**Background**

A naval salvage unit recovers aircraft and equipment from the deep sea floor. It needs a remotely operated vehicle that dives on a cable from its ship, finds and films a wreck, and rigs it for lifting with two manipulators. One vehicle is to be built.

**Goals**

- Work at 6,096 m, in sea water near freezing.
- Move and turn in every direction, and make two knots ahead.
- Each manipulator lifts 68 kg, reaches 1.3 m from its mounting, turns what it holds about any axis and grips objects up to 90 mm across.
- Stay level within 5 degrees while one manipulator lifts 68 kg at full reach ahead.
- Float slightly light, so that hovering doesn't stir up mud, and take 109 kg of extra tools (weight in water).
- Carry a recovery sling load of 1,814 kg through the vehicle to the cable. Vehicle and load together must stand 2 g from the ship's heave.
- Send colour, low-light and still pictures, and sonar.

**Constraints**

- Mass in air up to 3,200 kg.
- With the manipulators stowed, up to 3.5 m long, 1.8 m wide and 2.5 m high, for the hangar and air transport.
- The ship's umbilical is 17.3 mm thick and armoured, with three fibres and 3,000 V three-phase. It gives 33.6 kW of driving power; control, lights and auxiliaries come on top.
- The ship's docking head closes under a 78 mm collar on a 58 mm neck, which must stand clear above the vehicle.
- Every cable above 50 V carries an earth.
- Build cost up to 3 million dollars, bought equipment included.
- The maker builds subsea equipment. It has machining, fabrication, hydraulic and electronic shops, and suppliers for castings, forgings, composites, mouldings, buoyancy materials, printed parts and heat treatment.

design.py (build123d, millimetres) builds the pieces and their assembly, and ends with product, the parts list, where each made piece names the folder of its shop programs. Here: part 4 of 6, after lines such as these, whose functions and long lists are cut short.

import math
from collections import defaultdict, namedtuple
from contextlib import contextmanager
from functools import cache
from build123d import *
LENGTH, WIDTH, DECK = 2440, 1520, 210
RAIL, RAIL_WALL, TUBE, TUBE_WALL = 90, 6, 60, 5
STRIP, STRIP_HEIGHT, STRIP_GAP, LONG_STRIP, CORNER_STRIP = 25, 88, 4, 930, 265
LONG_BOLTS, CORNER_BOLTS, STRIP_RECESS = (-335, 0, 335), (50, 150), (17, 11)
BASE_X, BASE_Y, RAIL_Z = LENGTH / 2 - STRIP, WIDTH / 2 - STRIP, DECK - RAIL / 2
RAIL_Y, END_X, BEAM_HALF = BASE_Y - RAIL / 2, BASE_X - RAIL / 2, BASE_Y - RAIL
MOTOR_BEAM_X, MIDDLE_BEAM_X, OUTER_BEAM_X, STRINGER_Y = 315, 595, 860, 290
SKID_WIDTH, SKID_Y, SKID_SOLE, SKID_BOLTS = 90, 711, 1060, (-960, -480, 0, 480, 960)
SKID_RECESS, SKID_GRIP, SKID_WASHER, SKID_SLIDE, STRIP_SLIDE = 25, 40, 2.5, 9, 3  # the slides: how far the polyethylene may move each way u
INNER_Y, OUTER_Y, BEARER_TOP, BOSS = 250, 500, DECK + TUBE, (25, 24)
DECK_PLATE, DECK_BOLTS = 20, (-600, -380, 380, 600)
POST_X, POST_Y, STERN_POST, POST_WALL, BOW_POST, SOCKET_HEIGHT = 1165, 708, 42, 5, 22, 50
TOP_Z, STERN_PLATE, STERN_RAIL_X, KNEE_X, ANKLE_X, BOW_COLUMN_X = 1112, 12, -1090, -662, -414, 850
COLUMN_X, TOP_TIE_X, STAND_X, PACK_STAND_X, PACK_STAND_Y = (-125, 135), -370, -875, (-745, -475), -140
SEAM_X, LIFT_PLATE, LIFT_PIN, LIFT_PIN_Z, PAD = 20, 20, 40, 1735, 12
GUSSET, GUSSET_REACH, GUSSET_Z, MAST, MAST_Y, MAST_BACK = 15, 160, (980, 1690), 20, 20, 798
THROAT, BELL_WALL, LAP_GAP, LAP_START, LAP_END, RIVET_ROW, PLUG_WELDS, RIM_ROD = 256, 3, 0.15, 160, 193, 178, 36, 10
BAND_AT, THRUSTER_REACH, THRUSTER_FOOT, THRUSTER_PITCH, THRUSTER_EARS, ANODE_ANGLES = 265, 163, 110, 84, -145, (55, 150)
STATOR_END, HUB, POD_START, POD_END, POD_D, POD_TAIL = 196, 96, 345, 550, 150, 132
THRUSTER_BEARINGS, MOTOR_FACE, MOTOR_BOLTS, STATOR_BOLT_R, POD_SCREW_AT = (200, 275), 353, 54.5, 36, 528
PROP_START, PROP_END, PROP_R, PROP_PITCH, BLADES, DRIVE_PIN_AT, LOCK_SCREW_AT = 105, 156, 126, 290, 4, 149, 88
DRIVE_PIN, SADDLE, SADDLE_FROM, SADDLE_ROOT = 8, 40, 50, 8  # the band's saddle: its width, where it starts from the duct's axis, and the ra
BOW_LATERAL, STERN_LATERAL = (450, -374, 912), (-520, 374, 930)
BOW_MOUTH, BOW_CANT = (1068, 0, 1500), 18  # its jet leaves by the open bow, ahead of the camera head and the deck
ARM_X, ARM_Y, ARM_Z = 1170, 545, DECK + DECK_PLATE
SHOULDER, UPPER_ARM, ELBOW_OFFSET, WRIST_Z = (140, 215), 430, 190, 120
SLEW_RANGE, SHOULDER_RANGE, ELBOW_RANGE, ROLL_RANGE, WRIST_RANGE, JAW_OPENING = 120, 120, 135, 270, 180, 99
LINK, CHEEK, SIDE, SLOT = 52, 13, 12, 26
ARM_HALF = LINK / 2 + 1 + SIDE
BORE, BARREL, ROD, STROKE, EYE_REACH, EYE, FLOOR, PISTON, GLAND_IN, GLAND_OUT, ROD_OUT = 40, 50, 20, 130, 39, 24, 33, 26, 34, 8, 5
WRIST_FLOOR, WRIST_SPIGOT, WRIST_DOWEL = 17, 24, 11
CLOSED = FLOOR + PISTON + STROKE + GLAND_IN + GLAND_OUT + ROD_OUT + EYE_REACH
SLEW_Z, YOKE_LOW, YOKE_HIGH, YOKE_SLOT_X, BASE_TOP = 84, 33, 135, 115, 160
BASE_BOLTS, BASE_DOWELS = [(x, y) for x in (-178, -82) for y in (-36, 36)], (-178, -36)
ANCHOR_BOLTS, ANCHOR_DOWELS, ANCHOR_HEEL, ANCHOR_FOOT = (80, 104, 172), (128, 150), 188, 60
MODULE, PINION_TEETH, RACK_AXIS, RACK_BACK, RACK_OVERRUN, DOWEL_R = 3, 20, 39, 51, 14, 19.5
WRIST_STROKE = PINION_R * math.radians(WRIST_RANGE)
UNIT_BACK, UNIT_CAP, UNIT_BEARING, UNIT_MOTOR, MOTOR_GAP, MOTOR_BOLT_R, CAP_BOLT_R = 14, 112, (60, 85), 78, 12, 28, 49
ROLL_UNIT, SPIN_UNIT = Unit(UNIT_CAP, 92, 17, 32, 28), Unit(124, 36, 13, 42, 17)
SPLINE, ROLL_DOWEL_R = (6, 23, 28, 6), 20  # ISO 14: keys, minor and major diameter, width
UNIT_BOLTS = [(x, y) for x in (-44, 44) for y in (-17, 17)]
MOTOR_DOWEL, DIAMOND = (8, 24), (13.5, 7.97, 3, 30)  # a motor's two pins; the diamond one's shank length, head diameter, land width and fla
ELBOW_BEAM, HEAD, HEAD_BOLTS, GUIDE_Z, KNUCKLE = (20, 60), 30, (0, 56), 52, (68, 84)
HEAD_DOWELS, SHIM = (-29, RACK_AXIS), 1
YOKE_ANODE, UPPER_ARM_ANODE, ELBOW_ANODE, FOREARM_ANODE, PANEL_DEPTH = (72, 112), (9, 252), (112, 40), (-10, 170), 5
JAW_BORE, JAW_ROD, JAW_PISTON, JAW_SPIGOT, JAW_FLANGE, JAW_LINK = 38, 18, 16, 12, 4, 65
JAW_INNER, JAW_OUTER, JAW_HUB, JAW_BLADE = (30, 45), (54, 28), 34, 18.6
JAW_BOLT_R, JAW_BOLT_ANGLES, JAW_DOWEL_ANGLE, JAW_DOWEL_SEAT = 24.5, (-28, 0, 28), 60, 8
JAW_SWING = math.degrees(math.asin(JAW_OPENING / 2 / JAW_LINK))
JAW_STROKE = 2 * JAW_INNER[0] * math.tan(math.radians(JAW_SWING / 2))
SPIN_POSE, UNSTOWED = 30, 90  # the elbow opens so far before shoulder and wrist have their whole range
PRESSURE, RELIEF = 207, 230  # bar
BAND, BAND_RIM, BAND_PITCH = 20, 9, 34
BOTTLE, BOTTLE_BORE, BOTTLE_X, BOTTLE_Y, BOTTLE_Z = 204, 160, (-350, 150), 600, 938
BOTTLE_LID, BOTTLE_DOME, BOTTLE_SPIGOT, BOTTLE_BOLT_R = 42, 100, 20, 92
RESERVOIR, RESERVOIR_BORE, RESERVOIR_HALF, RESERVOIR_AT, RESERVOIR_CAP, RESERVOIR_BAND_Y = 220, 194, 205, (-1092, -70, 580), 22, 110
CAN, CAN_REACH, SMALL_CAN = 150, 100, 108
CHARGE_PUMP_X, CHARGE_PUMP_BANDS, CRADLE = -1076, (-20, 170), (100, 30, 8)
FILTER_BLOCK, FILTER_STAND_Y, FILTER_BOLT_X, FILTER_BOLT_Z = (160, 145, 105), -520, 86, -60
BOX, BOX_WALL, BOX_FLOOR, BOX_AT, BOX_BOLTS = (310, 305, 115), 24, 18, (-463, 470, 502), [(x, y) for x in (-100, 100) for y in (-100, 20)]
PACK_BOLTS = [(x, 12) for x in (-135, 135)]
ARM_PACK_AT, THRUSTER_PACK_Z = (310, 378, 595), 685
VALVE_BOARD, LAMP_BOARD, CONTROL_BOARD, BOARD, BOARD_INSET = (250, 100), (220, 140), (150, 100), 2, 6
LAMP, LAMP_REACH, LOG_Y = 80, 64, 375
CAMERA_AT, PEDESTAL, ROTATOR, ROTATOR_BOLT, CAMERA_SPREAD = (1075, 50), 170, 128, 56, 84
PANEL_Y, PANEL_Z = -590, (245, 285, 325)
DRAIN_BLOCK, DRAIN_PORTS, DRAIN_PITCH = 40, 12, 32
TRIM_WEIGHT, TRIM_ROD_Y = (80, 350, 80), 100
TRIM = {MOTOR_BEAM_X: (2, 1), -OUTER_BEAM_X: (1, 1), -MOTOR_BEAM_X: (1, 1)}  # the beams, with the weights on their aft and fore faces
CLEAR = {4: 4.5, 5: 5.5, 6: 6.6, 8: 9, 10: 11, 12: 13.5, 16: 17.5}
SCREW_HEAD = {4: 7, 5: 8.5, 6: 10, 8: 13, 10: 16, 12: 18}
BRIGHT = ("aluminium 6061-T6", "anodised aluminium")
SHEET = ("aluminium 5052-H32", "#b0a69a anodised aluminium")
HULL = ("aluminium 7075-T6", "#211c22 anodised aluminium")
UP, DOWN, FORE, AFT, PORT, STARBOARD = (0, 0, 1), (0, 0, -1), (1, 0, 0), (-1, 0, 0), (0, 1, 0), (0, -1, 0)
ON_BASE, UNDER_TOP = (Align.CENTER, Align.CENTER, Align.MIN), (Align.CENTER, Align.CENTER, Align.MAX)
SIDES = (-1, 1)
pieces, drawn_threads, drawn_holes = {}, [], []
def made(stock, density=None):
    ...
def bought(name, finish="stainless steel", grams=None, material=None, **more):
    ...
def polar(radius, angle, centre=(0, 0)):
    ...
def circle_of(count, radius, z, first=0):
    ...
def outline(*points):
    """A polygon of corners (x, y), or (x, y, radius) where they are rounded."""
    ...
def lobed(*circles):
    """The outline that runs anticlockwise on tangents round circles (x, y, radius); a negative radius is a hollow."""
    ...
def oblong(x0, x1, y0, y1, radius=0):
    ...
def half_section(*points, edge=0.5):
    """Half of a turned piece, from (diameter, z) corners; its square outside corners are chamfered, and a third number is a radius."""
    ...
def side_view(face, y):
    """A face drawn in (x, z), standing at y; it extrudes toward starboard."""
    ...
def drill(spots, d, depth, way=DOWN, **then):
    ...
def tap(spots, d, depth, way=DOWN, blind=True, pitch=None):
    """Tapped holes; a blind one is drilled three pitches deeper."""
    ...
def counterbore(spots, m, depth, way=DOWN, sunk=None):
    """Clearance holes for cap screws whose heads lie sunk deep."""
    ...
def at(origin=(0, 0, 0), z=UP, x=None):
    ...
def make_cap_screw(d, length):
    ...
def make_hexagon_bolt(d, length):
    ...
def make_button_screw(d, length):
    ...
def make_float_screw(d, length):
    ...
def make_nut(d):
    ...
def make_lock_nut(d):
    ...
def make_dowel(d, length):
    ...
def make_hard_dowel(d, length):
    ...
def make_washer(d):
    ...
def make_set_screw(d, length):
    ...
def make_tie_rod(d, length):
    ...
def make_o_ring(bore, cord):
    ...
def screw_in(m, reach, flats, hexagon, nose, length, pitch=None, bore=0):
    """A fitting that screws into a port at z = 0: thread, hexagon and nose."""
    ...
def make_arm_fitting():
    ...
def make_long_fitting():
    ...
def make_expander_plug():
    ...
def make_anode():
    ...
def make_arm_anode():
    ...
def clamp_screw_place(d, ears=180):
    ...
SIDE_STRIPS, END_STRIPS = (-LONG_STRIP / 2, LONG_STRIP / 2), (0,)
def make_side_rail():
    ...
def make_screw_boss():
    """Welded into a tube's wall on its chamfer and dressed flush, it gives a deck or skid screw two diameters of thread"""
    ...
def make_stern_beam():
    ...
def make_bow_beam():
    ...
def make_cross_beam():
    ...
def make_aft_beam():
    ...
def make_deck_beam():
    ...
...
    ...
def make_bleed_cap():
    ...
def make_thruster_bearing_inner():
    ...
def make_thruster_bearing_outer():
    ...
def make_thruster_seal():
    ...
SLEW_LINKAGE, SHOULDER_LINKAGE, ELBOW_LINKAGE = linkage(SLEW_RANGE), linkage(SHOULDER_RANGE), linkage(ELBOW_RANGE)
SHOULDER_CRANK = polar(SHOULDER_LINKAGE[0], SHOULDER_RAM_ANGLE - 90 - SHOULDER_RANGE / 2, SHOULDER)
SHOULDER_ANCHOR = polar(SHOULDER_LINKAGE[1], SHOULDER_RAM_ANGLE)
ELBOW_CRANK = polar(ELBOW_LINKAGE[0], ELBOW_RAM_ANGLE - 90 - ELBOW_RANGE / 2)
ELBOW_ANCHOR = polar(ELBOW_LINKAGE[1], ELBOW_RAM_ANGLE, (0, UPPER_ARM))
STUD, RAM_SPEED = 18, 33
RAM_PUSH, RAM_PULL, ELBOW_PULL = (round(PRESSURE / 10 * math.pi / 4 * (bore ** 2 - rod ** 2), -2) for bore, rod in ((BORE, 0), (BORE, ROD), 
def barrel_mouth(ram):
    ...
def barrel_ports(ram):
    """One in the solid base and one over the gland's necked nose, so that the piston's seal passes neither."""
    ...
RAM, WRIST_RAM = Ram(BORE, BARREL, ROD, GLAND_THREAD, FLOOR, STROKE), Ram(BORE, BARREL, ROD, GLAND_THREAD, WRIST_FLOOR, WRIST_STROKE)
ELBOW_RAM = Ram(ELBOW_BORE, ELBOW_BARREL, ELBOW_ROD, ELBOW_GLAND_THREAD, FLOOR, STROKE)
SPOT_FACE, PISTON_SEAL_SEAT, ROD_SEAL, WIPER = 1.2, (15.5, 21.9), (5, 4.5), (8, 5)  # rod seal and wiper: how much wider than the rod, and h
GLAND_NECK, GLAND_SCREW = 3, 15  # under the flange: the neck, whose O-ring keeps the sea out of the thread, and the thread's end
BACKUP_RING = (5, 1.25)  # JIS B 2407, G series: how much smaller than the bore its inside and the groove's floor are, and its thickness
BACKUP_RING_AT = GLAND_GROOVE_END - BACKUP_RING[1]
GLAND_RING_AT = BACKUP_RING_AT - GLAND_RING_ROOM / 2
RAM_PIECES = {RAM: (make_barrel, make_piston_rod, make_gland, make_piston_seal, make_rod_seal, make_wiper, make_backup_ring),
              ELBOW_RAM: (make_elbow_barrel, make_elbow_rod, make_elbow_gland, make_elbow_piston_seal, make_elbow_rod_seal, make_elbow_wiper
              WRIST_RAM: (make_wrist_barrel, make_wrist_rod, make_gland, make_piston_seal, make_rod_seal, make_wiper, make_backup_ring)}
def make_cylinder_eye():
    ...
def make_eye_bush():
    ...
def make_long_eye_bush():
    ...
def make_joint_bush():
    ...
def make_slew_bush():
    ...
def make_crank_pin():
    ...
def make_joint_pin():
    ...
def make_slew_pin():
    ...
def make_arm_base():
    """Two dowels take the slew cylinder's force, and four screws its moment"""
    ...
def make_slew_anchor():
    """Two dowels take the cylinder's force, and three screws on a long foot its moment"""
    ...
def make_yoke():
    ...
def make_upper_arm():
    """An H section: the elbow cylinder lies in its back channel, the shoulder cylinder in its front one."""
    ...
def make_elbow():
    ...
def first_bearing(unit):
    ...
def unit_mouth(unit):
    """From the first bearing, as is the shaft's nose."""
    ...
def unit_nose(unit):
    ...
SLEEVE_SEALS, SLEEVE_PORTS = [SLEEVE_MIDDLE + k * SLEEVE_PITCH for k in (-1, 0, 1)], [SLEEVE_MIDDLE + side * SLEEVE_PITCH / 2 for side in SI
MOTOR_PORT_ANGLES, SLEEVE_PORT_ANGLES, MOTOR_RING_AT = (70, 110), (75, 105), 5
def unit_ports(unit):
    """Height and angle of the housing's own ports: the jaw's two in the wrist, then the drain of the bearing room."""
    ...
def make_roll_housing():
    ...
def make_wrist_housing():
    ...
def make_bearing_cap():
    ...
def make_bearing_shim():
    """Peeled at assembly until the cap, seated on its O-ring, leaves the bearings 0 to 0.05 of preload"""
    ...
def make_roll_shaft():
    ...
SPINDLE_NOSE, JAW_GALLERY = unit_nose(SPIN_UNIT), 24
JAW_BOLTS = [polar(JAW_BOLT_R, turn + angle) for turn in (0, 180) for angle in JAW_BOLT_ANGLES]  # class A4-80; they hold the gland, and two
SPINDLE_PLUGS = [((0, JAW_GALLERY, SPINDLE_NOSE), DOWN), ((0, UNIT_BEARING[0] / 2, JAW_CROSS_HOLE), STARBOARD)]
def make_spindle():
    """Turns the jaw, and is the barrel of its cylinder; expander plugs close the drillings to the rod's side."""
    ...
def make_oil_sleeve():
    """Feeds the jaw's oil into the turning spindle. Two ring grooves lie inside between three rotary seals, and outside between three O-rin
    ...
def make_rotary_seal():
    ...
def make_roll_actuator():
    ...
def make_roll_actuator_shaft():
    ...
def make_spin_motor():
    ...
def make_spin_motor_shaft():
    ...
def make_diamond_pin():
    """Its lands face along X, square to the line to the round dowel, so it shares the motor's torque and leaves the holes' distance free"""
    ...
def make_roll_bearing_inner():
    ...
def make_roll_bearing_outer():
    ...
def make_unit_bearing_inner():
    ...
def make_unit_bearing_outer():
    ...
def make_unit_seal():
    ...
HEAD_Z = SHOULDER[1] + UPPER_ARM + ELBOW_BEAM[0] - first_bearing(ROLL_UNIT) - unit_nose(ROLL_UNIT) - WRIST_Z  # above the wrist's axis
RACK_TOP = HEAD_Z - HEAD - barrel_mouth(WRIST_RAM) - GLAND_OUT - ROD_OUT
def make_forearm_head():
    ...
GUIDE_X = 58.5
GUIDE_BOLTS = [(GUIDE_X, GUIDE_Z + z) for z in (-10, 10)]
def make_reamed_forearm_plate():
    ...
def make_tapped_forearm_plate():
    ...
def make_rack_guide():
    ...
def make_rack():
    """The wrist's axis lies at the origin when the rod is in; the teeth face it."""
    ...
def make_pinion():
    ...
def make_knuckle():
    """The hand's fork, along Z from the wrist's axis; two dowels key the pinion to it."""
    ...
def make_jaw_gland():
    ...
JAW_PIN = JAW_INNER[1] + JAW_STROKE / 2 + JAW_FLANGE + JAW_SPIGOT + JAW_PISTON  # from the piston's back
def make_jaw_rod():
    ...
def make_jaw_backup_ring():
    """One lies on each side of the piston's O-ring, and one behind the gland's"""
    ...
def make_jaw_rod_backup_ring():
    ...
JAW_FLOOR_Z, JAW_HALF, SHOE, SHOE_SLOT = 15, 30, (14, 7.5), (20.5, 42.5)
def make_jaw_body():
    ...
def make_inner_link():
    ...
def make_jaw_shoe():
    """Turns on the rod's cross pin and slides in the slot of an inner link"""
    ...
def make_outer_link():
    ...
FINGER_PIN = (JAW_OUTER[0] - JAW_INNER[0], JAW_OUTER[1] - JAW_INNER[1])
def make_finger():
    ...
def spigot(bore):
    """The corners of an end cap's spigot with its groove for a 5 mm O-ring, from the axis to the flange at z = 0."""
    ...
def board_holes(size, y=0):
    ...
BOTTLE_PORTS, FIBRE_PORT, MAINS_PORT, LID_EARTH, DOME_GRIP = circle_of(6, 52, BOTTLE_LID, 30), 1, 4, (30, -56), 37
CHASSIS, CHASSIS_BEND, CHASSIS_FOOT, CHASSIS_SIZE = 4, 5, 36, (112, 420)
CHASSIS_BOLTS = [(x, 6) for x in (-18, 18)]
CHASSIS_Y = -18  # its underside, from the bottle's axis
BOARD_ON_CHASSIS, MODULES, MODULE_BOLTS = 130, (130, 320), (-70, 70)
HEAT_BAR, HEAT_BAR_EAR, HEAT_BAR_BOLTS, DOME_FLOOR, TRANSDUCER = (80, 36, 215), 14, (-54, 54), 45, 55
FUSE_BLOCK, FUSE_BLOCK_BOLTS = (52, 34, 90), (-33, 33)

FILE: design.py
@made(HULL)
def make_bottle_lid():
    with BuildPart() as part:
        revolve(half_section(*spigot(BOTTLE_BORE), (BOTTLE + 6, 0), (BOTTLE + 6, 16), (BOTTLE, 19), (BOTTLE, BOTTLE_LID, 5), (0, BOTTLE_LID)))
        counterbore(circle_of(4, BOTTLE_BOLT_R, BOTTLE_LID, 45), 6, BOTTLE_LID, sunk=BOTTLE_LID - 17)
        tap(BOTTLE_PORTS, 14, 14)
        drill(BOTTLE_PORTS, 8, BOTTLE_LID + BOTTLE_SPIGOT)
        tap([(x, y, -BOTTLE_SPIGOT) for x, y in CHASSIS_BOLTS + [LID_EARTH]], 6, 12, UP)
        tap([(x, 0, -BOTTLE_SPIGOT) for x in HEAT_BAR_BOLTS], 8, 18, UP)
    return part.part


@made(HULL)
def make_bottle_dome():
    with BuildPart() as part:
        revolve(half_section(*spigot(BOTTLE_BORE)[1:], (BOTTLE + 6, 0), (BOTTLE + 6, 16), (BOTTLE, 19), (BOTTLE, BOTTLE_DOME, 22), (0, BOTTLE_DOME), (0, DOME_FLOOR), (110, DOME_FLOOR), (110, -BOTTLE_SPIGOT)))
        tap([(0, 0, DOME_FLOOR)], 14, 14, UP)
        drill([(0, 0, BOTTLE_DOME)], 4, BOTTLE_DOME - DOME_FLOOR - 16)  # lets the sea at the depth transducer
        drill(circle_of(4, BOTTLE_BOLT_R, BOTTLE_DOME, 45), SCREW_HEAD[6] + 1, BOTTLE_DOME - DOME_GRIP)
        drill(circle_of(4, BOTTLE_BOLT_R, 0, 45), CLEAR[6], DOME_GRIP, UP)
    return part.part


@made(SHEET)
def make_chassis():
    """Hangs from the lid's inner face at z = 0 and runs along -Z."""
    wide, long = CHASSIS_SIZE
    top = CHASSIS_Y + CHASSIS
    with BuildPart() as part:
        extrude(Plane.YZ * outline((CHASSIS_Y, -long), (top, -long), (top, -CHASSIS, CHASSIS_BEND), (CHASSIS_Y + CHASSIS_FOOT, -CHASSIS), (CHASSIS_Y + CHASSIS_FOOT, 0), (CHASSIS_Y, 0, CHASSIS_BEND + CHASSIS)), wide / 2, both=True)
        drill([(x, y, 0) for x, y in CHASSIS_BOLTS], CLEAR[6], CHASSIS)
        tap([(x, top, z - BOARD_ON_CHASSIS) for z, x in board_holes(CONTROL_BOARD)], 4, CHASSIS, STARBOARD, blind=False)
        tap([(0, top, z - middle) for middle in MODULES for z in MODULE_BOLTS], 5, CHASSIS, STARBOARD, blind=False)
    return part.part


@made(BRIGHT)
def make_heat_bar():
    """Carries a supply on each face and leads their 75 W into the lid, which the sea cools; it hangs from the lid at z = 0."""
    (wide, thick, long), ear = HEAT_BAR, HEAT_BAR_BOLTS[1] + 10
    right = [(ear, 0), (ear, -HEAT_BAR_EAR), (wide / 2, -HEAT_BAR_EAR, 6.5), (wide / 2, -long)]
    with BuildPart() as part:
        extrude(side_view(outline(*right, *[(-p[0], *p[1:]) for p in reversed(right)]), thick / 2), thick)
        drill([(x, 0, 0) for x in HEAT_BAR_BOLTS], CLEAR[8], HEAT_BAR_EAR)
        for side in SIDES:
            tap([(0, side * thick / 2, z - MODULES[0]) for z in MODULE_BOLTS], 5, 12, (0, -side, 0))
        tap([(x, 0, -long) for x in FUSE_BLOCK_BOLTS], 5, 12, UP)
    return part.part


def module(wide, high):
    with BuildPart() as part:
        extrude(oblong(-78, 78, -15, 15, 3), 3)
        extrude(oblong(-62, 62, -wide / 2, wide / 2, 3), high)
        drill([(x, 0, 3) for x in MODULE_BOLTS], CLEAR[5], 3)
    return part.part


@bought("fibre-optic multiplexer, 8 channels video and serial, 24 V 12 W", "#30343a paint", 450)
def make_multiplexer():
    return module(76, 36)


@bought("heading and attitude sensor with an input for depth, 24 V 8 W", "#b03a22 paint", 700)
def make_heading_sensor():
    return module(70, 40)


@bought("depth transducer 700 bar, M14x1.5 port, 4-20 mA", grams=140)
def make_depth_transducer():
    return screw_in(14, 12, 22, 10, 21, TRANSDUCER)


@bought("DC supply 230 V to 24 V 600 W, conduction cooled", "aluminium", 800)
def make_supply():
    return module(80, 40)


@bought("five-way blade fuse block 32 V 65 A with return and bus terminals, with one 20 A and four 7.5 A fuses", "#30343a plastic", 140)
def make_fuse_block():
    wide, deep, high = FUSE_BLOCK
    with BuildPart() as part:
        extrude(oblong(-40, 40, -deep / 2, deep / 2, 3), 3)
        extrude(oblong(-wide / 2, wide / 2, -deep / 2, deep / 2, 3), high)
        drill([(x, 0, 3) for x in FUSE_BLOCK_BOLTS], CLEAR[5], 3)
    return part.part


# ---------------------------------------------------------------- Lamps, cameras and acoustics

SIDE_SOCKET = (LAMP / 2 + 18, 0, 48)


def instrument(back, front, head, glass):
    """A round housing along Z with a larger head, its window, and a keyed socket on its side."""
    with BuildPart() as part:
        revolve(half_section((0, -back), (LAMP, -back), (LAMP, front - 30), (head, front - 26), (head, front), (glass, front), (glass - 4, front - 3), (0, front - 3), edge=1.5))
        with Locations(at(SIDE_SOCKET, AFT)):
            Cylinder(9, 25, align=ON_BASE)
    return part.part


@bought("LED lamp 24 V 60 W, 6,100 m, sapphire window", "#30343a paint", 900)
def make_lamp():
    return instrument(14, 92, 92, 70)


@bought("colour zoom camera 24 V 10 W, 6,100 m, titanium", "titanium", 2400)
def make_colour_camera():
    return instrument(75, 100, 88, 62)


@bought("low-light monochrome camera 24 V 5 W, 6,100 m, titanium", "titanium", 1700)
def make_monochrome_camera():
    return instrument(14, 130, 84, 52)


@bought("digital still camera 24 V 12 W, 6,100 m, titanium", "titanium", 2500)
def make_still_camera():
    return instrument(14, 150, 96, 72)


@bought("CTFM scanning sonar with pinger receiver 24 V 20 W, 6,100 m", "#26232a plastic", 3600)
def make_sonar():
    with BuildPart() as part:
        revolve(half_section((0, -62), (18, -62), (18, -40), (LAMP, -40), (LAMP, 110), (112, 116), (112, 200, 30), (0, 200), edge=1.5))
    return part.part


@bought("Doppler velocity log 600 kHz, 24 V 12 W, 6,100 m", "#2c3a5a paint", 9000)
def make_doppler_log():
    with BuildPart() as part:
        revolve(half_section((0, -112), (18, -112), (18, -90), (CAN, -90), (CAN, 85), (60, 112), (0, 112), edge=1.5))
    return part.part


ROTATOR_UNIT = "subsea rotary actuator 24 V 1.5 A, strain wave gear, 30 N m, with encoder and RS-485 driver"
ROTATOR_SOCKETS = [(-62, 0, z) for z in (30, 60)]


@bought(ROTATOR_UNIT, "#26232a paint", 2100)
def make_rotator():
    with BuildPart() as part:
        extrude(lobed((0, ROTATOR_BOLT, 10), (0, -ROTATOR_BOLT, 10)), 10)
        revolve(half_section((0, 0), (88, 0), (88, ROTATOR - 10), (30.2, ROTATOR - 10), (30.2, 70), (0, 70), edge=1.5))
        with Locations(*[at(spot, AFT) for spot in ROTATOR_SOCKETS]):
            Cylinder(9, 25, align=UNDER_TOP)
        drill([(0, side * ROTATOR_BOLT, 10) for side in SIDES], CLEAR[8], 10)
    return part.part


@bought(ROTATOR_UNIT, grams=450)
def make_rotator_output():
    with BuildPart() as part:
        revolve(half_section((0, 70.1), (30, 70.1), (30, ROTATOR - 9.5), (64, ROTATOR - 9.5), (64, ROTATOR), (0, ROTATOR)))
        tap(circle_of(2, 23, ROTATOR), 6, 9.5, blind=False)
    return part.part

@made(BRIGHT)
def make_pedestal():
    with BuildPart() as part:
        revolve(half_section((50, 0), (104, 0), (104, 28), (70, 45), (70, PEDESTAL - 45), (134, PEDESTAL - 24), (134, PEDESTAL), (50, PEDESTAL)))
        tap([(0, side * 40, 0) for side in SIDES], 8, 17, UP)
        tap([(0, side * ROTATOR_BOLT, PEDESTAL) for side in SIDES], 8, 17)
    return part.part


PAN_BRACKET, PAN_BACK, TILT_Z, TILT_PLATE = (120, 160, 12), 84, 90, 10


@made(BRIGHT)
def make_pan_bracket():
    wide, high, wall = PAN_BRACKET
    back = PAN_BACK
    with BuildPart() as part:
        extrude(Plane.YZ * outline((back, 0), (back, high), (back - wall, high), (back - wall, wall), (back - wide, wall), (back - wide, 0)), 45, both=True)
        drill(circle_of(2, 23, wall), CLEAR[6], wall)
        tap([(0, back - wall, TILT_Z + side * ROTATOR_BOLT) for side in SIDES], 8, wall, PORT, blind=False)
    return part.part


@made(BRIGHT)
def make_tilt_plate():
    with BuildPart() as part:
        extrude(oblong(-32, 32, -CAMERA_SPREAD - 30, CAMERA_SPREAD + 30, 10), 10)
        drill(circle_of(2, 23, 10), CLEAR[6], 10)
        drill([(0, i * CAMERA_SPREAD + j * BAND_PITCH / 2, 10) for i in SIDES for j in SIDES], CLEAR[8], 10)
    return part.part


# ---------------------------------------------------------------- Putting it together

places, ends, bodies = defaultdict(list), defaultdict(list), defaultdict(list, frame=[])
joins, joints, loops, couples, drives, stops, springs, tools, order, cables = ([] for _ in range(10))
frames, riders, benches = [Location()], ["frame"], [order]
STANDARD = {make_cap_screw: ("Cap screw M{}x{}", "ISO4762 M{}x{}"), make_button_screw: ("Button screw M{}x{}", "ISO7380 M{}x{}"), make_float_screw: ("Float screw {}x{}", "TAPPING {}x{}"),
            make_set_screw: ("Set screw M{}x{}", "ISO4026 M{}x{}"), make_nut: ("Nut M{}", "ISO4032 M{}"), make_dowel: ("Dowel {}x{}", "ISO2338 {}x{}"),
            make_tie_rod: ("Tie rod M{}x{}", "ROD M{}x{}"), make_o_ring: ("O-ring {}x{}", "ORING {}x{}"), make_hexagon_bolt: ("Hexagon bolt M{}x{}", "ISO4017 M{}x{}"),
            make_lock_nut: ("Lock nut M{}", "ISO7040 M{}"), make_washer: ("Washer M{}", "ISO7089 M{}"), make_hard_dowel: ("Hard dowel {}x{}", "hardened martensitic stainless dowel ISO 8734 C, {} x {}")}


def point(spot=(0, 0, 0)):
    return [round(v, 4) for v in (frames[-1] * Pos(Vector(spot))).position]


def heading(way):
    return [round(b - a, 6) + 0 for a, b in zip(frames[-1].position, (frames[-1] * Pos(Vector(way).normalized())).position)]


@contextmanager
def within(place=Location(), body=None):
    """What follows is placed in these axes, and rides on this body."""
    frames.append(frames[-1] * place)
    riders.append(body or riders[-1])
    yield
    frames.pop()
    riders.pop()


@contextmanager
def bench(name, *path):
    """What follows is built aside, then brought in along the path, which is given from its place outward."""
    benches.append([])
    yield
    steps = benches.pop()
    benches[-1] += [{"group": name, "steps": steps}, {"put": ["@" + name], "path": moves(path)}]


def moves(path):
    return [[round(v * Vector(move).length, 3) for v in heading(move)] for move in path]


def brought(*path):
    """The last step comes in round a corner."""
    benches[-1][-1] = {"put": benches[-1][-1]["put"], "path": moves(path)}


def enter(name, entry, place, body):
    pieces[name] = entry
    places[name].append(frames[-1] * place)
    copy = f"{name}-{len(places[name])}"
    bodies[body or riders[-1]].append(copy)
    return copy


def step(copies, way, travel):
    benches[-1].append({"put": list(copies), "from": heading(way), "travel": round(travel)})


def put(make, *where, way=UP, travel=None, body=None):
    """Copies of a piece that come in together from one side."""
    where = where or [Location()]
    copies = [enter(make.piece, make.entry, place, body) for place in where]
    box = make().bounding_box(optimal=False)
    local = (where[0].inverse() * Pos(Vector(way))).position - where[0].inverse().position
    step(copies, way, travel or 10 + sum(abs(a) * b for a, b in zip(local.normalized(), box.size)))
    return copies if len(copies) > 1 else copies[0]


def put_unit(*parts, way=UP, travel=60):
    """The parts of one bought unit, each (piece, place, body)."""
    copies = [enter(make.piece, make.entry, place, body) for make, place, body in parts]
    step(copies, way, travel)
    return copies


def fit(make, size, spots, way=UP, travel=None, body=None):
    """Standard parts whose Z points the way that they come from."""
    name, standard = (text.format(*size) for text in STANDARD[make])
    entry = {"bought": standard, "finish": "black rubber" if make is make_o_ring else "stainless steel"}
    copies = [enter(name, entry, at(spot, way), body) for spot in spots]
    step(copies, way, travel or size[-1] + 10)
    return copies


def screws(m, length, spots, way=UP, travel=None):
    return fit(make_cap_screw, (m, length), spots, way, travel)


def o_ring(bore, cord, z, way=UP, travel=25):
    return fit(make_o_ring, (bore, cord), [(0, 0, z)], way, travel)[0]


def sockets(name, spots, way):
    """Where hoses and cables end, and the way that they leave."""
    ends[name] += [(riders[-1], point(spot), heading(way)) for spot in spots]


def ports(make, spots, way=UP, name=None):
    if name:
        sockets(name, [Vector(spot) + Vector(way) * make().bounding_box().max.Z for spot in spots], way)
    return put(make, *[at(spot, way) for spot in spots], way=way)


def join(how, one, *others):
    joins.extend([one, other, how] for other in others)


def joint(name, on, moves, spot, axis, span=None, kind="hinge", **more):
    joints.append({"name": name, "type": kind, "on": on, "moves": moves, "at": point(spot), "axis": heading(axis), **({"range": [round(v, 3) for v in span]} if span else {}), **more})


def drive(name, fixed, moving, rated, peak, speed, brake=False):
    drives.append({"joint": name, "by": [fixed, moving], "rated": rated, "peak": peak, "speed": speed, "brake": brake})


def clamp(make, d, place, held, way, travel, ears=180):
    """Slides a band on to its seat and draws it shut."""
    copy = put(make, place, way=way, travel=travel)
    head = place * clamp_screw_place(d, ears)
    screws(6, 25, [head.position], Plane(head).z_dir)
    join("clamp", copy, held)
    return copy


def band_screws(place, reach, through=TUBE):
    with within(place):
        screws(8, min(5 * round((through + 14) / 5), 100), [(reach + through, side * BAND_PITCH / 2, 0) for side in SIDES], FORE)


def lateral_places():
    return [at(BOW_LATERAL, PORT, UP), at(STERN_LATERAL, STARBOARD, UP)]


def bow_thruster_place():
    lean, rise = polar(1, 90 - BOW_CANT)
    return at(BOW_MOUTH, (-lean, 0, rise), (-rise, 0, -lean))


def box_place(side):
    x, y, z = BOX_AT
    return at((x, side * y, z), (0, side, 0), (-side, 0, 0))


def drain_block_place():
    return Pos(MIDDLE_BEAM_X + (RAIL + DRAIN_BLOCK) / 2, 0, RAIL_Z + 10)


def lap_place(side, x=0, end=1):
    """For a plate that laps the inboard face of the bearer, columns and top rail of one side; its X points toward that end, its Y up."""
    return at((x, side * (INNER_Y - (TUBE + GUSSET) / 2) + end * GUSSET / 2, 0), (0, -end, 0), (end, 0, 0))


def weld_frame():
    def weld(make, place, *to, way=UP):
        copy = put(make, place, way=way)
        join("weld", copy, *to)
        return copy

    rails = put(make_side_rail, Pos(0, -RAIL_Y, RAIL_Z), Pos(0, RAIL_Y, RAIL_Z) * Rot(0, 0, 180))
    stern = weld(make_stern_beam, Pos(-END_X, 0, RAIL_Z) * Rot(0, 0, 180), *rails)
    aft, aft_motor, fore_motor, middle, deck, bow = [weld(make, Pos(x, 0, RAIL_Z), *rails) for make, x in (
        (make_aft_beam, -OUTER_BEAM_X), (make_aft_motor_beam, -MOTOR_BEAM_X), (make_fore_motor_beam, MOTOR_BEAM_X), (make_cross_beam, MIDDLE_BEAM_X), (make_deck_beam, OUTER_BEAM_X), (make_bow_beam, END_X))]
    for rail, side in zip(rails, SIDES):
        join("weld", rail, *put(make_screw_boss, *[at((x, side * SKID_Y, DECK - RAIL), DOWN) for x in SKID_BOLTS], way=DOWN))
    for beam, x in ((deck, OUTER_BEAM_X), (bow, END_X)):
        join("weld", beam, *put(make_screw_boss, *[Pos(x, y, DECK) for y in DECK_BOLTS]))
    weld(make_drain_block, drain_block_place(), middle)
    stringers = [weld(make_stringer, Pos(RAIL / 2 - END_X, side * STRINGER_Y, RAIL_Z), stern, aft) for side in SIDES]
    weld(make_pump_cradle, Pos(CHARGE_PUMP_X - CRADLE[0] / 2, 0, DECK), *stringers)
    weld(make_fill_panel, at((MOTOR_BEAM_X - RAIL / 2, PANEL_Y, 0), AFT, STARBOARD), fore_motor, way=AFT)
    weld(make_filter_stand, Pos(STAND_X, FILTER_STAND_Y, 0), aft)
    _, prop = [weld(make, Pos(STAND_X, RESERVOIR_AT[1] + side * RESERVOIR_BAND_Y, 0), aft) for make, side in zip((make_reservoir_stand, make_stern_column), SIDES)]
    top_rails, stern_rails, risers, posts, lift_columns, under = [], [], [], [], [], TUBE / 2
    for side in SIDES:
        y = side * INNER_Y
        inner, outer = [weld(make_bearer, Pos(0, side * offset, DECK + under), aft, aft_motor, fore_motor) for offset in (INNER_Y, OUTER_Y)]
        weld(make_load_lug, lap_place(side), inner, aft_motor, fore_motor, way=(0, -side, 0))
        weld(make_box_bracket, box_place(side) * Pos(0, 0, -10), outer, way=(0, -side, 0))
        weld(make_arm_pack_stand, Pos(ARM_PACK_AT[0] + PACK_BOLTS[0][1], side * (ARM_PACK_AT[1] - under), 0), fore_motor)
        for x in PACK_STAND_X if side < 0 else ():
            weld(make_thruster_pack_stand, Pos(x, PACK_STAND_Y, 0), weld(make_stand_foot, Pos(x, 0, DECK + under), inner))
        columns = [weld(make, Pos(x, y, 0), inner) for make, x in zip((make_aft_column, make_fore_column), COLUMN_X)]
        weld(make_brace, Pos(COLUMN_X[0] + under, y, BRACE_Z[0]) * Rot(0, -BRACE_ANGLE, 0), *columns, way=(0, side, 0))
        lift_columns.append(list(columns))
        columns.append(weld(make_bow_column, Pos(BOW_COLUMN_X, y, 0), deck))
        weld(make_stay, lap_place(side), inner, *columns, way=(0, -side, 0))
        top_rails.append(weld(make_top_rail, Pos(TOP_RAIL_X, y, TOP_Z - under), *columns))
        risers.append(weld(make_riser, Pos(KNEE_X - MITRE_SHIFT, y, STERN_RAIL_TOP - under) * Rot(0, RISER_ANGLE, 0), top_rails[-1], way=AFT))
        stern_rails.append(weld(make_stern_rail, Pos(STERN_RAIL_X, y, STERN_RAIL_TOP - under), risers[-1], way=AFT))
        foot = weld(make_post_socket, Pos(-POST_X, side * POST_Y, DECK), rails[side > 0])
        post = weld(make_stern_post, Pos(-POST_X, side * POST_Y, DECK + 10), foot)
        posts.append(weld(make_post_socket, at((-POST_X, side * POST_Y, STERN_RAIL_TOP), DOWN), post))
    tie = weld(make_top_tie, Pos(STAND_X, 0, STERN_RAIL_TOP - under), prop, *stern_rails)
    roof = weld(make_stern_plate, Pos(0, 0, STERN_RAIL_TOP), tie, *stern_rails, *posts)
    for side in SIDES:
        weld(make_thruster_hanger, foot_place(stern_thruster_place(side)), roof, way=DOWN)
    weld(make_lateral_plate, Pos(BOW_LATERAL[0], 0, BOW_LATERAL[2] + THRUSTER_REACH), *top_rails)
    weld(make_lateral_plate, Pos(STERN_LATERAL[0], 0, STERN_LATERAL[2] + THRUSTER_REACH) * Rot(0, 0, 180), *risers)
    plate = weld(make_lift_plate, at((SEAM_X - LIFT_PLATE / 2, 0, 0), FORE, PORT), *top_rails)
    for side in SIDES:
        pad = foot_place(side_thruster_place(side))
        weld(make_thruster_pad, pad, plate, way=-Plane(pad).z_dir)
        for end, column in zip(SIDES, lift_columns[side > 0]):
            weld(make_lift_gusset, lap_place(side, SEAM_X + end * LIFT_PLATE / 2, end), plate, top_rails[side > 0], column, way=(end, 0, 0))
    weld(make_top_tie, Pos(TOP_TIE_X + 60, 0, TOP_Z - under), *top_rails)
    bar = weld(make_light_bar, Pos(BOW_COLUMN_X, 0, TOP_Z + under), *top_rails)
    masts = [weld(make_mast, at((0, side * MAST_Y + MAST / 2, 0), STARBOARD), bar) for side in SIDES]
    weld(make_thruster_pad, foot_place(bow_thruster_place()), *masts, way=FORE)


def fit_fenders():
    def strip(make, bolts, middle, out, run):
        with within(at(middle, out, run)):
            put(make)
            screws(10, 25, [(x, 0, STRIP - 11) for x in bolts])

    for side in SIDES:
        with within(Pos(0, side * SKID_Y, 0)):
            put(make_skid, way=(0, side, 0))
            fit(make_washer, (12,), [(x, 0, DECK - RAIL - SKID_GRIP + SKID_WASHER) for x in SKID_BOLTS], DOWN, DECK - RAIL)
            screws(12, 60, [(x, 0, DECK - RAIL - SKID_GRIP) for x in SKID_BOLTS], DOWN)
        for x in SIDE_STRIPS:
            strip(make_long_strip, LONG_BOLTS, (x, side * BASE_Y, RAIL_Z), (0, side, 0), FORE)
        strip(make_long_strip, LONG_BOLTS, (side * BASE_X, 0, RAIL_Z), (side, 0, 0), PORT)
        for end in SIDES:
            strip(make_corner_strip, CORNER_BOLTS, (end * LONG_STRIP, side * BASE_Y, RAIL_Z), (0, side, 0), (end, 0, 0))
            strip(make_corner_strip, CORNER_BOLTS, (side * BASE_X, end * LONG_STRIP / 2, RAIL_Z), (side, 0, 0), (0, end, 0))
    for x, y in ((-1, -1), (-1, 1), (1, 1)):
        fit_anode(at((x * MOTOR_BEAM_X - RAIL / 2, y * (BEAM_HALF - 80), RAIL_Z), AFT))
    with within(at((MOTOR_BEAM_X - RAIL / 2 - 10, PANEL_Y, 0), AFT, STARBOARD)):
        ports(make_fill_coupling, [(x, z, 0) for x in (-20, 20) for z in PANEL_Z])
        sockets("fill panel", [(x, z, -22) for x in (-20, 20) for z in PANEL_Z], DOWN)


def fit_trim_weights():
    """Two rods draw the weights of a beam against its faces; the weights slide off them and drop out below."""
    thick, washer, beyond = TRIM_WEIGHT[0], 2.5, 20
    for x, counts in TRIM.items():
        outsides = [x + side * (RAIL / 2 + thick * count) for side, count in zip(SIDES, counts)]
        spots, inward = lambda along: [(along, side * TRIM_ROD_Y, RAIL_Z) for side in SIDES], -math.copysign(1, x)
        fit(make_tie_rod, (12, RAIL + thick * sum(counts) + 2 * beyond), spots(outsides[x < 0] + inward * beyond), (inward, 0, 0), RAIL + thick + beyond + 5)
        for side, count, outside in zip(SIDES, counts, outsides):
            for k in range(count):
                put(make_trim_weight, Pos(x + side * ((RAIL + thick) / 2 + k * thick), 0, RAIL_Z))
                brought((side * ((count - k) * thick + beyond + 2), 0, 0), (0, 0, -thick - 10))
            fit(make_washer, (12,), spots(outside), (side, 0, 0), beyond + 5)
            fit(make_lock_nut, (12,), spots(outside + side * washer), (side, 0, 0), beyond + 5)


def fit_anode(place):
    with within(place):
        put(make_anode)
        screws(8, 20, [(0, 0, 11)])


def fit_arm_anode(spot, half):
    with within(at((spot[0], -half, spot[1]), STARBOARD)):
        put(make_arm_anode)
        screws(6, 12, [(0, 0, 4)])


def build_thruster(name, place, *path, flip=False, anode=0):
    rotor = name + " propeller"
    with bench(name, *path), within(place):
        housing = put(make_bearing_housing)
        with bench(name + " shaft", (0, 0, -150)):
            shaft = put(make_propeller_shaft, body=rotor)
            for z, way in zip(THRUSTER_BEARINGS, (DOWN, UP)):
                inner, outer = put_unit((make_thruster_bearing_inner, Pos(0, 0, z), rotor), (make_thruster_bearing_outer, Pos(0, 0, z), None), way=way, travel=150)
                join("press", outer, housing)
                join("press", inner, shaft)
        with bench(name + " stator", (0, 0, -135)):
            stator = put(make_stator)
            join("press", stator, o_ring(51.5, 2, STATOR_END + 0.75))
        screws(6, 30, circle_of(4, STATOR_BOLT_R, LAP_START + 18), DOWN)
        join("press", put(make_thruster_seal, Pos(0, 0, LAP_START + 1), way=DOWN, travel=100), stator)
        with bench(name + " motor", (0, 0, 60)):
            motor = put_unit((make_thruster_motor, Location(), None), (make_thruster_motor_shaft, Location(), rotor))
            join("press", motor[0], o_ring(79.5, 2, MOTOR_FACE - 0.75, DOWN, 60))
        screws(10, 30, circle_of(2, MOTOR_BOLTS, MOTOR_FACE + 14))
        put(make_pod_cover, travel=260)
        for x, y, _ in circle_of(4, 1, 0, 45):
            fit(make_button_screw, (5, 16), [(x * 65.5, y * 65.5, POD_SCREW_AT)], (x, y, 0))
        ports(make_bleed_cap, [MOTOR_BLEED])
        sockets(name, [(x, y, MOTOR_PORT_END) for x, y in MOTOR_PORTS], UP)
        ports(make_arm_fitting, [MOTOR_DRAIN], UP, name)
        join("press", fit(make_dowel, (DRIVE_PIN, 50), [(-25, 0, DRIVE_PIN_AT)], FORE, body=rotor)[0], shaft)
        put(make_propeller, way=DOWN, travel=90, body=rotor)
        put(make_spinner, way=DOWN, travel=40, body=rotor)
        fit(make_set_screw, (6, 12), [(20, 0, LOCK_SCREW_AT)], FORE, 45, rotor)
        seat = Pos(0, 0, BAND_AT) * Rot(180 * flip, 0, 0)
        with bench(name + " duct", (0, 0, -360)):
            inlet = put(make_inlet_bell, Pos(0, 0, LAP_START))
            clamp(make_thruster_band, THROAT + 2 * BELL_WALL, seat, inlet, DOWN, 130, THRUSTER_EARS)
            with bench(name + " outlet", (0, 0, -45)):
                outlet = put(make_outlet_bell, Pos(0, 0, LAP_END) * Rot(180, 0, 0))
                join("weld", put(make_duct_rim, Pos(0, 0, LAP_END - RIM_AT), travel=LAP_END + 10), outlet)
            join("weld", outlet, inlet)
        for x, y, _ in circle_of(4, 1, 0, 45):
            fit(make_button_screw, (6, 20), [(x * (OUTLET_R + BELL_WALL), y * (OUTLET_R + BELL_WALL), RIVET_ROW)], (x, y, 0))
        fit_anode(seat * Rot(0, 0, ANODE_ANGLES[anode]) * at((INLET_R + BELL_WALL + BAND_RIM + 12, 0, 0), FORE))
        joint(name, "frame", rotor, (0, 0, 0), UP)
        drive(name, *motor, 40, 48, 9000)


def foot_screws(place, make=make_cap_screw):
    foot = foot_place(place, PAD)
    fit(make, (10, 25), foot_spots(foot), Plane(foot).z_dir, 26 if make is make_hexagon_bolt else 35)


def fit_thrusters():
    """Those that hang close under the floats have hexagon bolts, which an open spanner turns from the side."""
    for name, place, side in zip(("bow lateral", "stern lateral"), lateral_places(), SIDES):
        build_thruster(name, place, *([(0, 0, -18), (40, 0, -10), (105, 0, 0)] if side < 0 else [(0, 0, -28)]), (0, side * 1000, 0))
        foot_screws(place, make_hexagon_bolt)
    for side, hand in zip(SIDES, ("starboard", "port")):
        place = stern_thruster_place(side)
        build_thruster(hand + " axial", place, (0, 0, -15), tuple(Plane(place).z_dir * -700), flip=side > 0)
        foot_screws(place, make_hexagon_bolt)
        place = side_thruster_place(side)
        build_thruster(hand + " vertical", place, (0, side * 500, 0), flip=side < 0, anode=1)
        foot_screws(place)
    build_thruster("bow vertical", bow_thruster_place(), (400, 0, 0), anode=0)
    foot_screws(bow_thruster_place())


def build_cylinder(name, ram, out, rod_body):
    """A barrel along Z from its eye or its spigot's shoulder, with the rod so far out."""
    make_tube, make_rod, make_cap, make_ring, make_lip, make_scraper, make_backup = RAM_PIECES[ram]
    tube, mouth = put(make_tube), barrel_mouth(ram)
    with bench(name + " piston", (0, 0, mouth)), within(Pos(0, 0, ram.floor + out), rod_body):
        rod = put(make_rod)
        seal = put(make_ring, way=DOWN, travel=30)
        join("press", rod, seal)
    with bench(name + " gland", (0, 0, mouth + 60)), within(Pos(0, 0, mouth)):
        gland = put(make_cap)
        join("press", gland, o_ring(ram.screw - 2.5, 1.5, -GLAND_NECK / 2, DOWN, 40))
        put(make_backup, Pos(0, 0, BACKUP_RING_AT), way=DOWN, travel=25)
        join("press", gland, o_ring(ram.bore - 5.5, 3, GLAND_RING_AT, DOWN), put(make_lip, Pos(0, 0, -ROD_SEAL[1]), travel=25), put(make_scraper, at((0, 0, GLAND_OUT), DOWN)))
    ports(make_arm_fitting, barrel_ports(ram), FORE, name)
    return tube, rod, gland, seal


def build_ram(name, holder, crank, anchor, tip, across, angles, force, *path, ram=RAM):
    """A cylinder with an eye at each end and its pins across; angles are the joint's with the rod in and out."""
    line = Vector(tip) - Vector(anchor)
    out, tube_body, rod_body = min(line.length - CLOSED, STROKE), name + " barrel", name + " rod"
    with bench(name + " cylinder", *path), within(at(anchor, line, Vector(across).cross(line)), tube_body):
        tube, rod, gland, seal = build_cylinder(name, ram, out, rod_body)
        eye = put(make_cylinder_eye, Pos(0, 0, line.length) * Rot(180, 0, 0), travel=30, body=rod_body)
        for make, z, seat, body in ((make_long_eye_bush, 0, tube, tube_body), (make_eye_bush, line.length, eye, rod_body)):
            join("press", put(make, at((0, -make().bounding_box().size.Z / 2, z), PORT), way=PORT, body=body), seat)
    joint(name + " cylinder swing", holder, tube_body, anchor, across)
    joint(name + " stroke", tube_body, rod_body, tip, line, (-out, STROKE - out), "slide")
    stops.extend([{"joint": name + " stroke", "at": round(end, 3), "between": [rod, other]} for end, other in ((-out, tube), (STROKE - out, gland))])
    loops.append({"between": [rod_body, crank], "at": point(tip), "axis": heading(across)})
    drive(name + " stroke", tube, rod, force, round(force * RELIEF / PRESSURE, -2), RAM_SPEED, True)
    stops.extend({"joint": name, "at": angle, "between": [rod, other]} for angle, other in zip(angles, (tube, gland)))
    return [tube, seal]


def pin(make, x, z, half, body):
    put(make, at((x, half, z), PORT), way=PORT, body=body)


def bush_pair(link, x, z):
    for side in SIDES:
        join("press", put(make_joint_bush, at((x, side * LINK / 2, z), (0, side, 0)), way=(0, side, 0)), link)

def build_unit(name, unit, make_housing, motor_parts, make_shaft, bearing, turned, output):
    """A rotary unit along Z from its housing's back: motor, shaft in two bearings, cap and seal. The shaft stands turned by so much."""
    seat, mouth = first_bearing(unit), unit_mouth(unit)
    housing = put(make_housing)
    # The pins go in first, so that the diamond's lands can be checked before the motor hides them
    join("press", housing, *fit(make_hard_dowel, MOTOR_DOWEL, [(0, MOTOR_BOLT_R, MOTOR_DOWEL[1])], DOWN), put(make_diamond_pin, Pos(0, -MOTOR_BOLT_R, 0), way=DOWN))
    o_ring(UNIT_MOTOR - 0.5, 2, UNIT_BACK + unit.motor - MOTOR_RING_AT, travel=mouth + 25)
    drive_parts = put_unit((motor_parts[0], Pos(0, 0, UNIT_BACK), None), (motor_parts[1], Pos(0, 0, UNIT_BACK) * Rot(0, 0, turned), output), travel=seat + mouth)
    screws(6, 20, circle_of(2, MOTOR_BOLT_R, 7), DOWN)
    with bench(name + " shaft", (0, 0, mouth + 20)), within(Pos(0, 0, seat)):
        shaft = put(make_shaft, Rot(0, 0, turned), body=output)
        with within(Rot(0, 0, turned), output):
            for spot, way in SPINDLE_PLUGS if unit is SPIN_UNIT else ():
                join("press", put(make_expander_plug, at(Vector(spot) + Vector(way) * 0.4, way), way=-Vector(way)), shaft)
        if unit is SPIN_UNIT:
            with bench(name + " sleeve", (0, 0, 70)):
                sleeve = put(make_oil_sleeve)
                join("press", sleeve, housing)
                for k, way in ((1, UP), (0, DOWN), (2, UP)):
                    join("press", sleeve, put(make_rotary_seal, Pos(0, 0, SLEEVE_SEALS[k] - 1.4), way=way, travel=20), o_ring(UNIT_BEARING[1] - 3.5, 2, SLEEVE_SEALS[k], way))
        for z, way in ((0, DOWN), (unit.span, UP)):
            inner, outer = put_unit((bearing[0], Pos(0, 0, z), output), (bearing[1], Pos(0, 0, z), None), way=way, travel=45)
            join("press", outer, housing)
            join("press", inner, shaft)
    with within(Pos(0, 0, seat + mouth)):
        put(make_bearing_shim, Pos(0, 0, -4), travel=30)
        with bench(name + " cap", (0, 0, 30)):
            cap = put(make_bearing_cap)
            join("press", cap, o_ring(UNIT_BEARING[1] - 0.5, 1.5, -0.55, DOWN))
        screws(6, 16, circle_of(4, CAP_BOLT_R, 5, 45))
        join("press", put(make_unit_seal, Pos(0, 0, 4), travel=25), cap)
    for angle in MOTOR_PORT_ANGLES:
        ports(make_long_fitting, [(*polar(UNIT_MOTOR / 2 - 1, angle), UNIT_BACK + unit.motor / 2)], (*polar(1, angle), 0), name)
    for z, angle in unit_ports(unit):
        ports(make_arm_fitting, [(*polar(unit.outside / 2 - 1, angle), z)], (*polar(1, angle), 0), name)
    return drive_parts, shaft


def build_jaw(name, hand, spindle):
    """Along Z from the back of the jaw's body, half open."""
    rod_body, swing = name + " rod", JAW_SWING / 2
    join("press", spindle, *fit(make_hard_dowel, (6, 20), circle_of(2, JAW_BOLT_R, -JAW_FLANGE - JAW_DOWEL_SEAT, JAW_DOWEL_ANGLE)))
    with bench(name + " piston", (0, 0, 60)), within(Pos(0, 0, JAW_INNER[1] - JAW_PIN), rod_body):
        rod = put(make_jaw_rod)
        put(make_jaw_backup_ring, Pos(0, 0, 10), way=DOWN, travel=25)
        join("press", rod, o_ring(32.5, 3, 8, DOWN))
        put(make_jaw_backup_ring, Pos(0, 0, 6 - BACKUP_RING[1]), way=DOWN, travel=25)
    with bench(name + " gland", (0, 0, 90)), within(Pos(0, 0, -JAW_FLANGE)):
        gland = put(make_jaw_gland)
        put(make_jaw_backup_ring, Pos(0, 0, -5), way=DOWN, travel=25)
        join("press", gland, o_ring(32.5, 3, -7, DOWN))
        o_ring(17.5, 3, -1)
        put(make_jaw_rod_backup_ring, Pos(0, 0, 1), travel=25)
    body = put(make_jaw_body, travel=70)
    screws(6, 25, [(x, y, JAW_FLOOR_Z - 7) for x, y in JAW_BOLTS])
    joint(name, hand, rod_body, (0, 0, 0), UP, (-JAW_STROKE / 2, JAW_STROKE / 2), "slide")
    for turn, side in ((0, "first"), (180, "second")):
        inner, outer, finger, shoe = (f"{name} {side} {part}" for part in ("inner link", "outer link", "finger", "shoe"))
        reach = polar(JAW_LINK, 90 - swing)
        with within(Rot(0, 0, turn)):
            with bench(inner, (90, 0, 0)):
                put(make_inner_link, Pos(JAW_INNER[0], 0, JAW_INNER[1]) * Rot(0, swing, 0), body=inner)
                put(make_jaw_shoe, at((0, JAW_BLADE / 2 + 0.1, JAW_INNER[1]), PORT), way=PORT, body=shoe)
            put(make_outer_link, Pos(JAW_OUTER[0], 0, JAW_OUTER[1]) * Rot(0, swing, 0), way=FORE, body=outer)
            for link, (x, z) in ((inner, JAW_INNER), (outer, JAW_OUTER)):
                join("press", fit(make_hard_dowel, (10, 60), [(x, -JAW_HALF, z)], PORT)[0], body)
                joint(link, hand, link, (x, 0, z), PORT)
            joint(shoe, rod_body, shoe, (0, 0, JAW_INNER[1]), PORT)
            x, z = JAW_INNER[0] + reach[0], JAW_INNER[1] + reach[1]
            tip = put(make_finger, Pos(x, 0, z), body=finger)
            join("press", tip, *fit(make_dowel, (10, 30), [(x, -15, z), (x + FINGER_PIN[0], -15, z + FINGER_PIN[1])], PORT, body=finger))
            joint(finger, inner, finger, (x, 0, z), PORT)
            loops.append({"between": [finger, outer], "at": point((x + FINGER_PIN[0], 0, z + FINGER_PIN[1])), "axis": heading(PORT)})
            loops.extend({"between": [inner, shoe], "type": "slot", "at": point((end * SHOE[0] / 2, 0, JAW_INNER[1])), "axis": heading(PORT), "along": heading(FORE)} for end in SIDES)
    join("press", fit(make_hard_dowel, (10, 32), [(0, -16, JAW_INNER[1])], PORT, 55, rod_body)[0], rod)
    stops.extend([{"joint": name, "at": round(side * JAW_STROKE / 2, 3), "between": [rod, other]} for side, other in zip(SIDES, (spindle, gland))])
    drive(name, spindle, rod, 16000, 18000, 11, True)
    tools.append({"on": body, "at": point((0, 0, JAW_INNER[1] + JAW_LINK + 25)), "payload_kg": 68})


def arm_bodies(hand):
    return [f"{hand} {link}" for link in ("yoke", "upper arm", "elbow link", "forearm", "knuckle", "hand")]


def build_arm(side, hand):
    yoke, upper, elbow, forearm, knuckle, palm = arm_bodies(hand)
    (sx, sz), half = SHOULDER, LINK / 2
    ez, fx, inboard = sz + UPPER_ARM, sx + ELBOW_OFFSET, Rot(0, 0, 90 + 90 * side)
    in_plane = lambda spot, x=0, z=0: (x + spot[0], 0, z + spot[1])
    with within(Pos(ARM_X, side * ARM_Y, ARM_Z)):
        with bench(hand + " arm", (0, 0, 30), (500, 0, 0)):
            put(make_arm_base)
            with bench(hand + " yoke", (150, 0, 0)), within(body=yoke):
                link = put(make_yoke)
                bush_pair(link, sx, sz)
                fit_arm_anode(YOKE_ANODE, half)
                for z, way in ((YOKE_HIGH, UP), (YOKE_LOW, DOWN)):
                    join("press", put(make_slew_bush, at((0, 0, z), way), way=way), link)
            put(make_slew_pin, Pos(0, 0, BASE_TOP))
            joint(hand + " slew", "frame", yoke, (0, 0, 0), UP, (-SLEW_RANGE / 2, SLEW_RANGE / 2))
            put(make_upper_arm, Pos(sx, 0, sz), travel=80, body=upper)
            pin(make_joint_pin, sx, sz, ARM_HALF, upper)
            with within(Pos(sx, 0, sz), upper):
                fit_arm_anode(UPPER_ARM_ANODE, ARM_HALF - PANEL_DEPTH)
            ram = build_ram(hand + " shoulder", upper, yoke, in_plane(SHOULDER_ANCHOR, sx, sz), in_plane(SHOULDER_CRANK), STARBOARD, (SHOULDER_RANGE, 0), RAM_PUSH, (130, 0, 0))
            joint(hand + " shoulder", yoke, upper, (sx, 0, sz), PORT, (0, SHOULDER_RANGE), holds_by=ram, after={hand + " elbow": UNSTOWED})
            pin(make_joint_pin, sx + SHOULDER_ANCHOR[0], sz + SHOULDER_ANCHOR[1], ARM_HALF, upper)
            pin(make_crank_pin, *SHOULDER_CRANK, half, yoke)
            build_ram(hand + " elbow", upper, elbow, in_plane(ELBOW_ANCHOR, sx, sz), in_plane(ELBOW_CRANK, sx, ez), STARBOARD, (ELBOW_RANGE, 0), ELBOW_PULL, (-130, 0, 0), ram=ELBOW_RAM)
            pin(make_joint_pin, sx + ELBOW_ANCHOR[0], sz + ELBOW_ANCHOR[1], ARM_HALF, upper)
            with bench(hand + " elbow link", (150, 0, 0)), within(Pos(sx, 0, ez), elbow):
                bush_pair(put(make_elbow), 0, 0)
                fit_arm_anode(ELBOW_ANODE, half)
            pin(make_joint_pin, sx, ez, ARM_HALF, upper)
            pin(make_crank_pin, sx + ELBOW_CRANK[0], ez + ELBOW_CRANK[1], half, elbow)
            joint(hand + " elbow", upper, elbow, (sx, 0, ez), STARBOARD, (0, ELBOW_RANGE), holds_by="load")
            with within(Pos(fx, 0, ez + ELBOW_BEAM[0]), elbow):
                with bench(hand + " roll unit", (0, 0, -40)), within(inboard * at(z=DOWN, x=AFT)):
                    motor, shaft = build_unit(hand + " roll", ROLL_UNIT, make_roll_housing, (make_roll_actuator, make_roll_actuator_shaft), make_roll_shaft, (make_roll_bearing_inner, make_roll_bearing_outer), 0, forearm)
                    join("press", shaft, *fit(make_hard_dowel, (8, 20), circle_of(2, ROLL_DOWEL_R, first_bearing(ROLL_UNIT) + unit_nose(ROLL_UNIT) - 10), body=forearm))
                screws(8, 40, [(x, y, ELBOW_BEAM[1] - ELBOW_BEAM[0] - 16) for x, y in UNIT_BOLTS])
                joint(hand + " forearm roll", elbow, forearm, (0, 0, 0), DOWN, (-ROLL_RANGE / 2, ROLL_RANGE / 2))
                drive(hand + " forearm roll", *motor, 300, 353, 45, True)
            with within(Pos(fx, 0, WRIST_Z), forearm):
                build_forearm(hand, inboard, forearm, knuckle, palm)
        screws(12, 35, [(x, y, YOKE_LOW - 14) for x, y in BASE_BOLTS], travel=BASE_TOP + 30)
        tail, anchor = (-SLEW_LINKAGE[0], 0, SLEW_Z), (0, -side * SLEW_LINKAGE[1], SLEW_Z)
        build_ram(hand + " slew", "frame", yoke, anchor, tail, (0, 0, side), (side * SLEW_RANGE / 2, -side * SLEW_RANGE / 2), RAM_PULL, (0, -side * 80, 0), (300, 0, 0))
        put(make_crank_pin, Pos(tail[0], 0, SLEW_Z + half), travel=120, body=yoke)
    with within(anchor_place(side)):
        anchor = put(make_slew_anchor, way=(0, side, 0), travel=70)
        join("press", anchor, *fit(make_dowel, (16, 80), [(x, 0, -DECK_PLATE) for x in ANCHOR_DOWELS]))
        screws(12, 65, [(x, 0, ANCHOR_FOOT - 13) for x in ANCHOR_BOLTS], travel=90)
        put(make_joint_pin, Pos(0, 0, SLEW_Z + ARM_HALF))


def build_forearm(hand, inboard, forearm, knuckle, palm):
    """From the wrist's axis; the hand points forward."""
    wrist, rack_body = hand + " wrist bend", hand + " rack"
    head = put(make_forearm_head, Pos(0, 0, HEAD_Z), way=DOWN)
    screws(8, 35, circle_of(4, 21, HEAD_Z - HEAD + 9, 45), DOWN)
    with bench(wrist + " cylinder", (0, 0, -40)):
        with within(at((RACK_AXIS, 0, HEAD_Z - HEAD), DOWN, FORE)):
            tube, rod, gland, _ = build_cylinder(wrist, WRIST_RAM, 0, rack_body)
        rack = put(make_rack, way=DOWN, travel=30, body=rack_body)
    join("press", head, *fit(make_hard_dowel, (10, 75), [(x, -37.5, HEAD_Z - HEAD + WRIST_DOWEL) for x in HEAD_DOWELS], PORT))
    with bench(hand + " hand", (130, 0, 0)), within(at(z=FORE, x=DOWN), knuckle):
        fork = put(make_knuckle)
        bush_pair(fork, 0, 0)
        with bench(hand + " spin unit", (0, 0, 40)), within(Pos(0, 0, KNUCKLE[1]) * inboard):
            motor, spindle = build_unit(hand + " spin", SPIN_UNIT, make_wrist_housing, (make_spin_motor, make_spin_motor_shaft), make_spindle, (make_unit_bearing_inner, make_unit_bearing_outer), SPIN_POSE, palm)
            joint(hand + " wrist spin", knuckle, palm, (0, 0, 0), UP)
            drive(hand + " wrist spin", *motor, 145, 170, 210, True)
            with within(Pos(0, 0, first_bearing(SPIN_UNIT) + SPINDLE_NOSE + JAW_FLANGE) * Rot(0, 0, SPIN_POSE), palm):
                build_jaw(hand + " jaw", palm, spindle)
        screws(8, 20, [(x, y, KNUCKLE[0] + 9) for x, y in UNIT_BOLTS], DOWN)
    pinion = put(make_pinion, at(z=PORT), way=AFT, body=knuckle)
    join("press", fork, *fit(make_dowel, (8, 50), [(side * DOWEL_R, -25, 0) for side in SIDES], PORT, body=knuckle))
    with bench(wrist + " guide", (0, 80, 0)):
        join("press", put(make_rack_guide), *fit(make_hard_dowel, (8, 75), [(GUIDE_X, -37.5, GUIDE_Z)], PORT))
    for side, make, y in ((1, make_reamed_forearm_plate, ARM_HALF), (-1, make_tapped_forearm_plate, SIDE - ARM_HALF)):
        put(make, at((0, y, 0), STARBOARD), way=(0, side, 0))
        screws(8, 25, [(x, side * ARM_HALF, HEAD_Z - HEAD / 2) for x in HEAD_BOLTS], (0, side, 0))
        fit(make_button_screw, (6, 20), [(x, side * ARM_HALF, z) for x, z in GUIDE_BOLTS], (0, side, 0))
    pin(make_joint_pin, 0, 0, ARM_HALF, forearm)
    fit_arm_anode(FOREARM_ANODE, ARM_HALF)
    joint(wrist, forearm, knuckle, (0, 0, 0), PORT, (0, WRIST_RANGE))
    joint(wrist + " stroke", forearm, rack_body, (RACK_AXIS, 0, RACK_TOP), DOWN, (0, WRIST_STROKE), "slide", after={hand + " elbow": UNSTOWED})
    stops.extend([{"joint": wrist + " stroke", "at": round(end, 3), "between": [rod, other]} for end, other in ((0, tube), (WRIST_STROKE, gland))])
    couples.append({"follows": wrist, "drive": wrist + " stroke", "ratio": WRIST_RANGE / WRIST_STROKE, "between": [pinion, rack]})
    drive(wrist + " stroke", tube, rod, 10000, 13000, 24, True)  # its relief valve is set to 105 bar


def fit_board(make, size, make_spacer, height, y=0):
    holes = board_holes(size, y)
    ports(make_spacer, [(*hole, 0) for hole in holes])
    put(make, Pos(0, y, height))
    screws(4, 8, [(*hole, height + BOARD) for hole in holes])


def pack_places():
    x, y, z = ARM_PACK_AT
    return {"thruster pack": at((sum(PACK_STAND_X) / 2, PACK_STAND_Y - TUBE / 2, THRUSTER_PACK_Z), STARBOARD), "starboard pack": at((x, -y, z), STARBOARD, DOWN), "port pack": at((x, y, z), PORT, UP)}
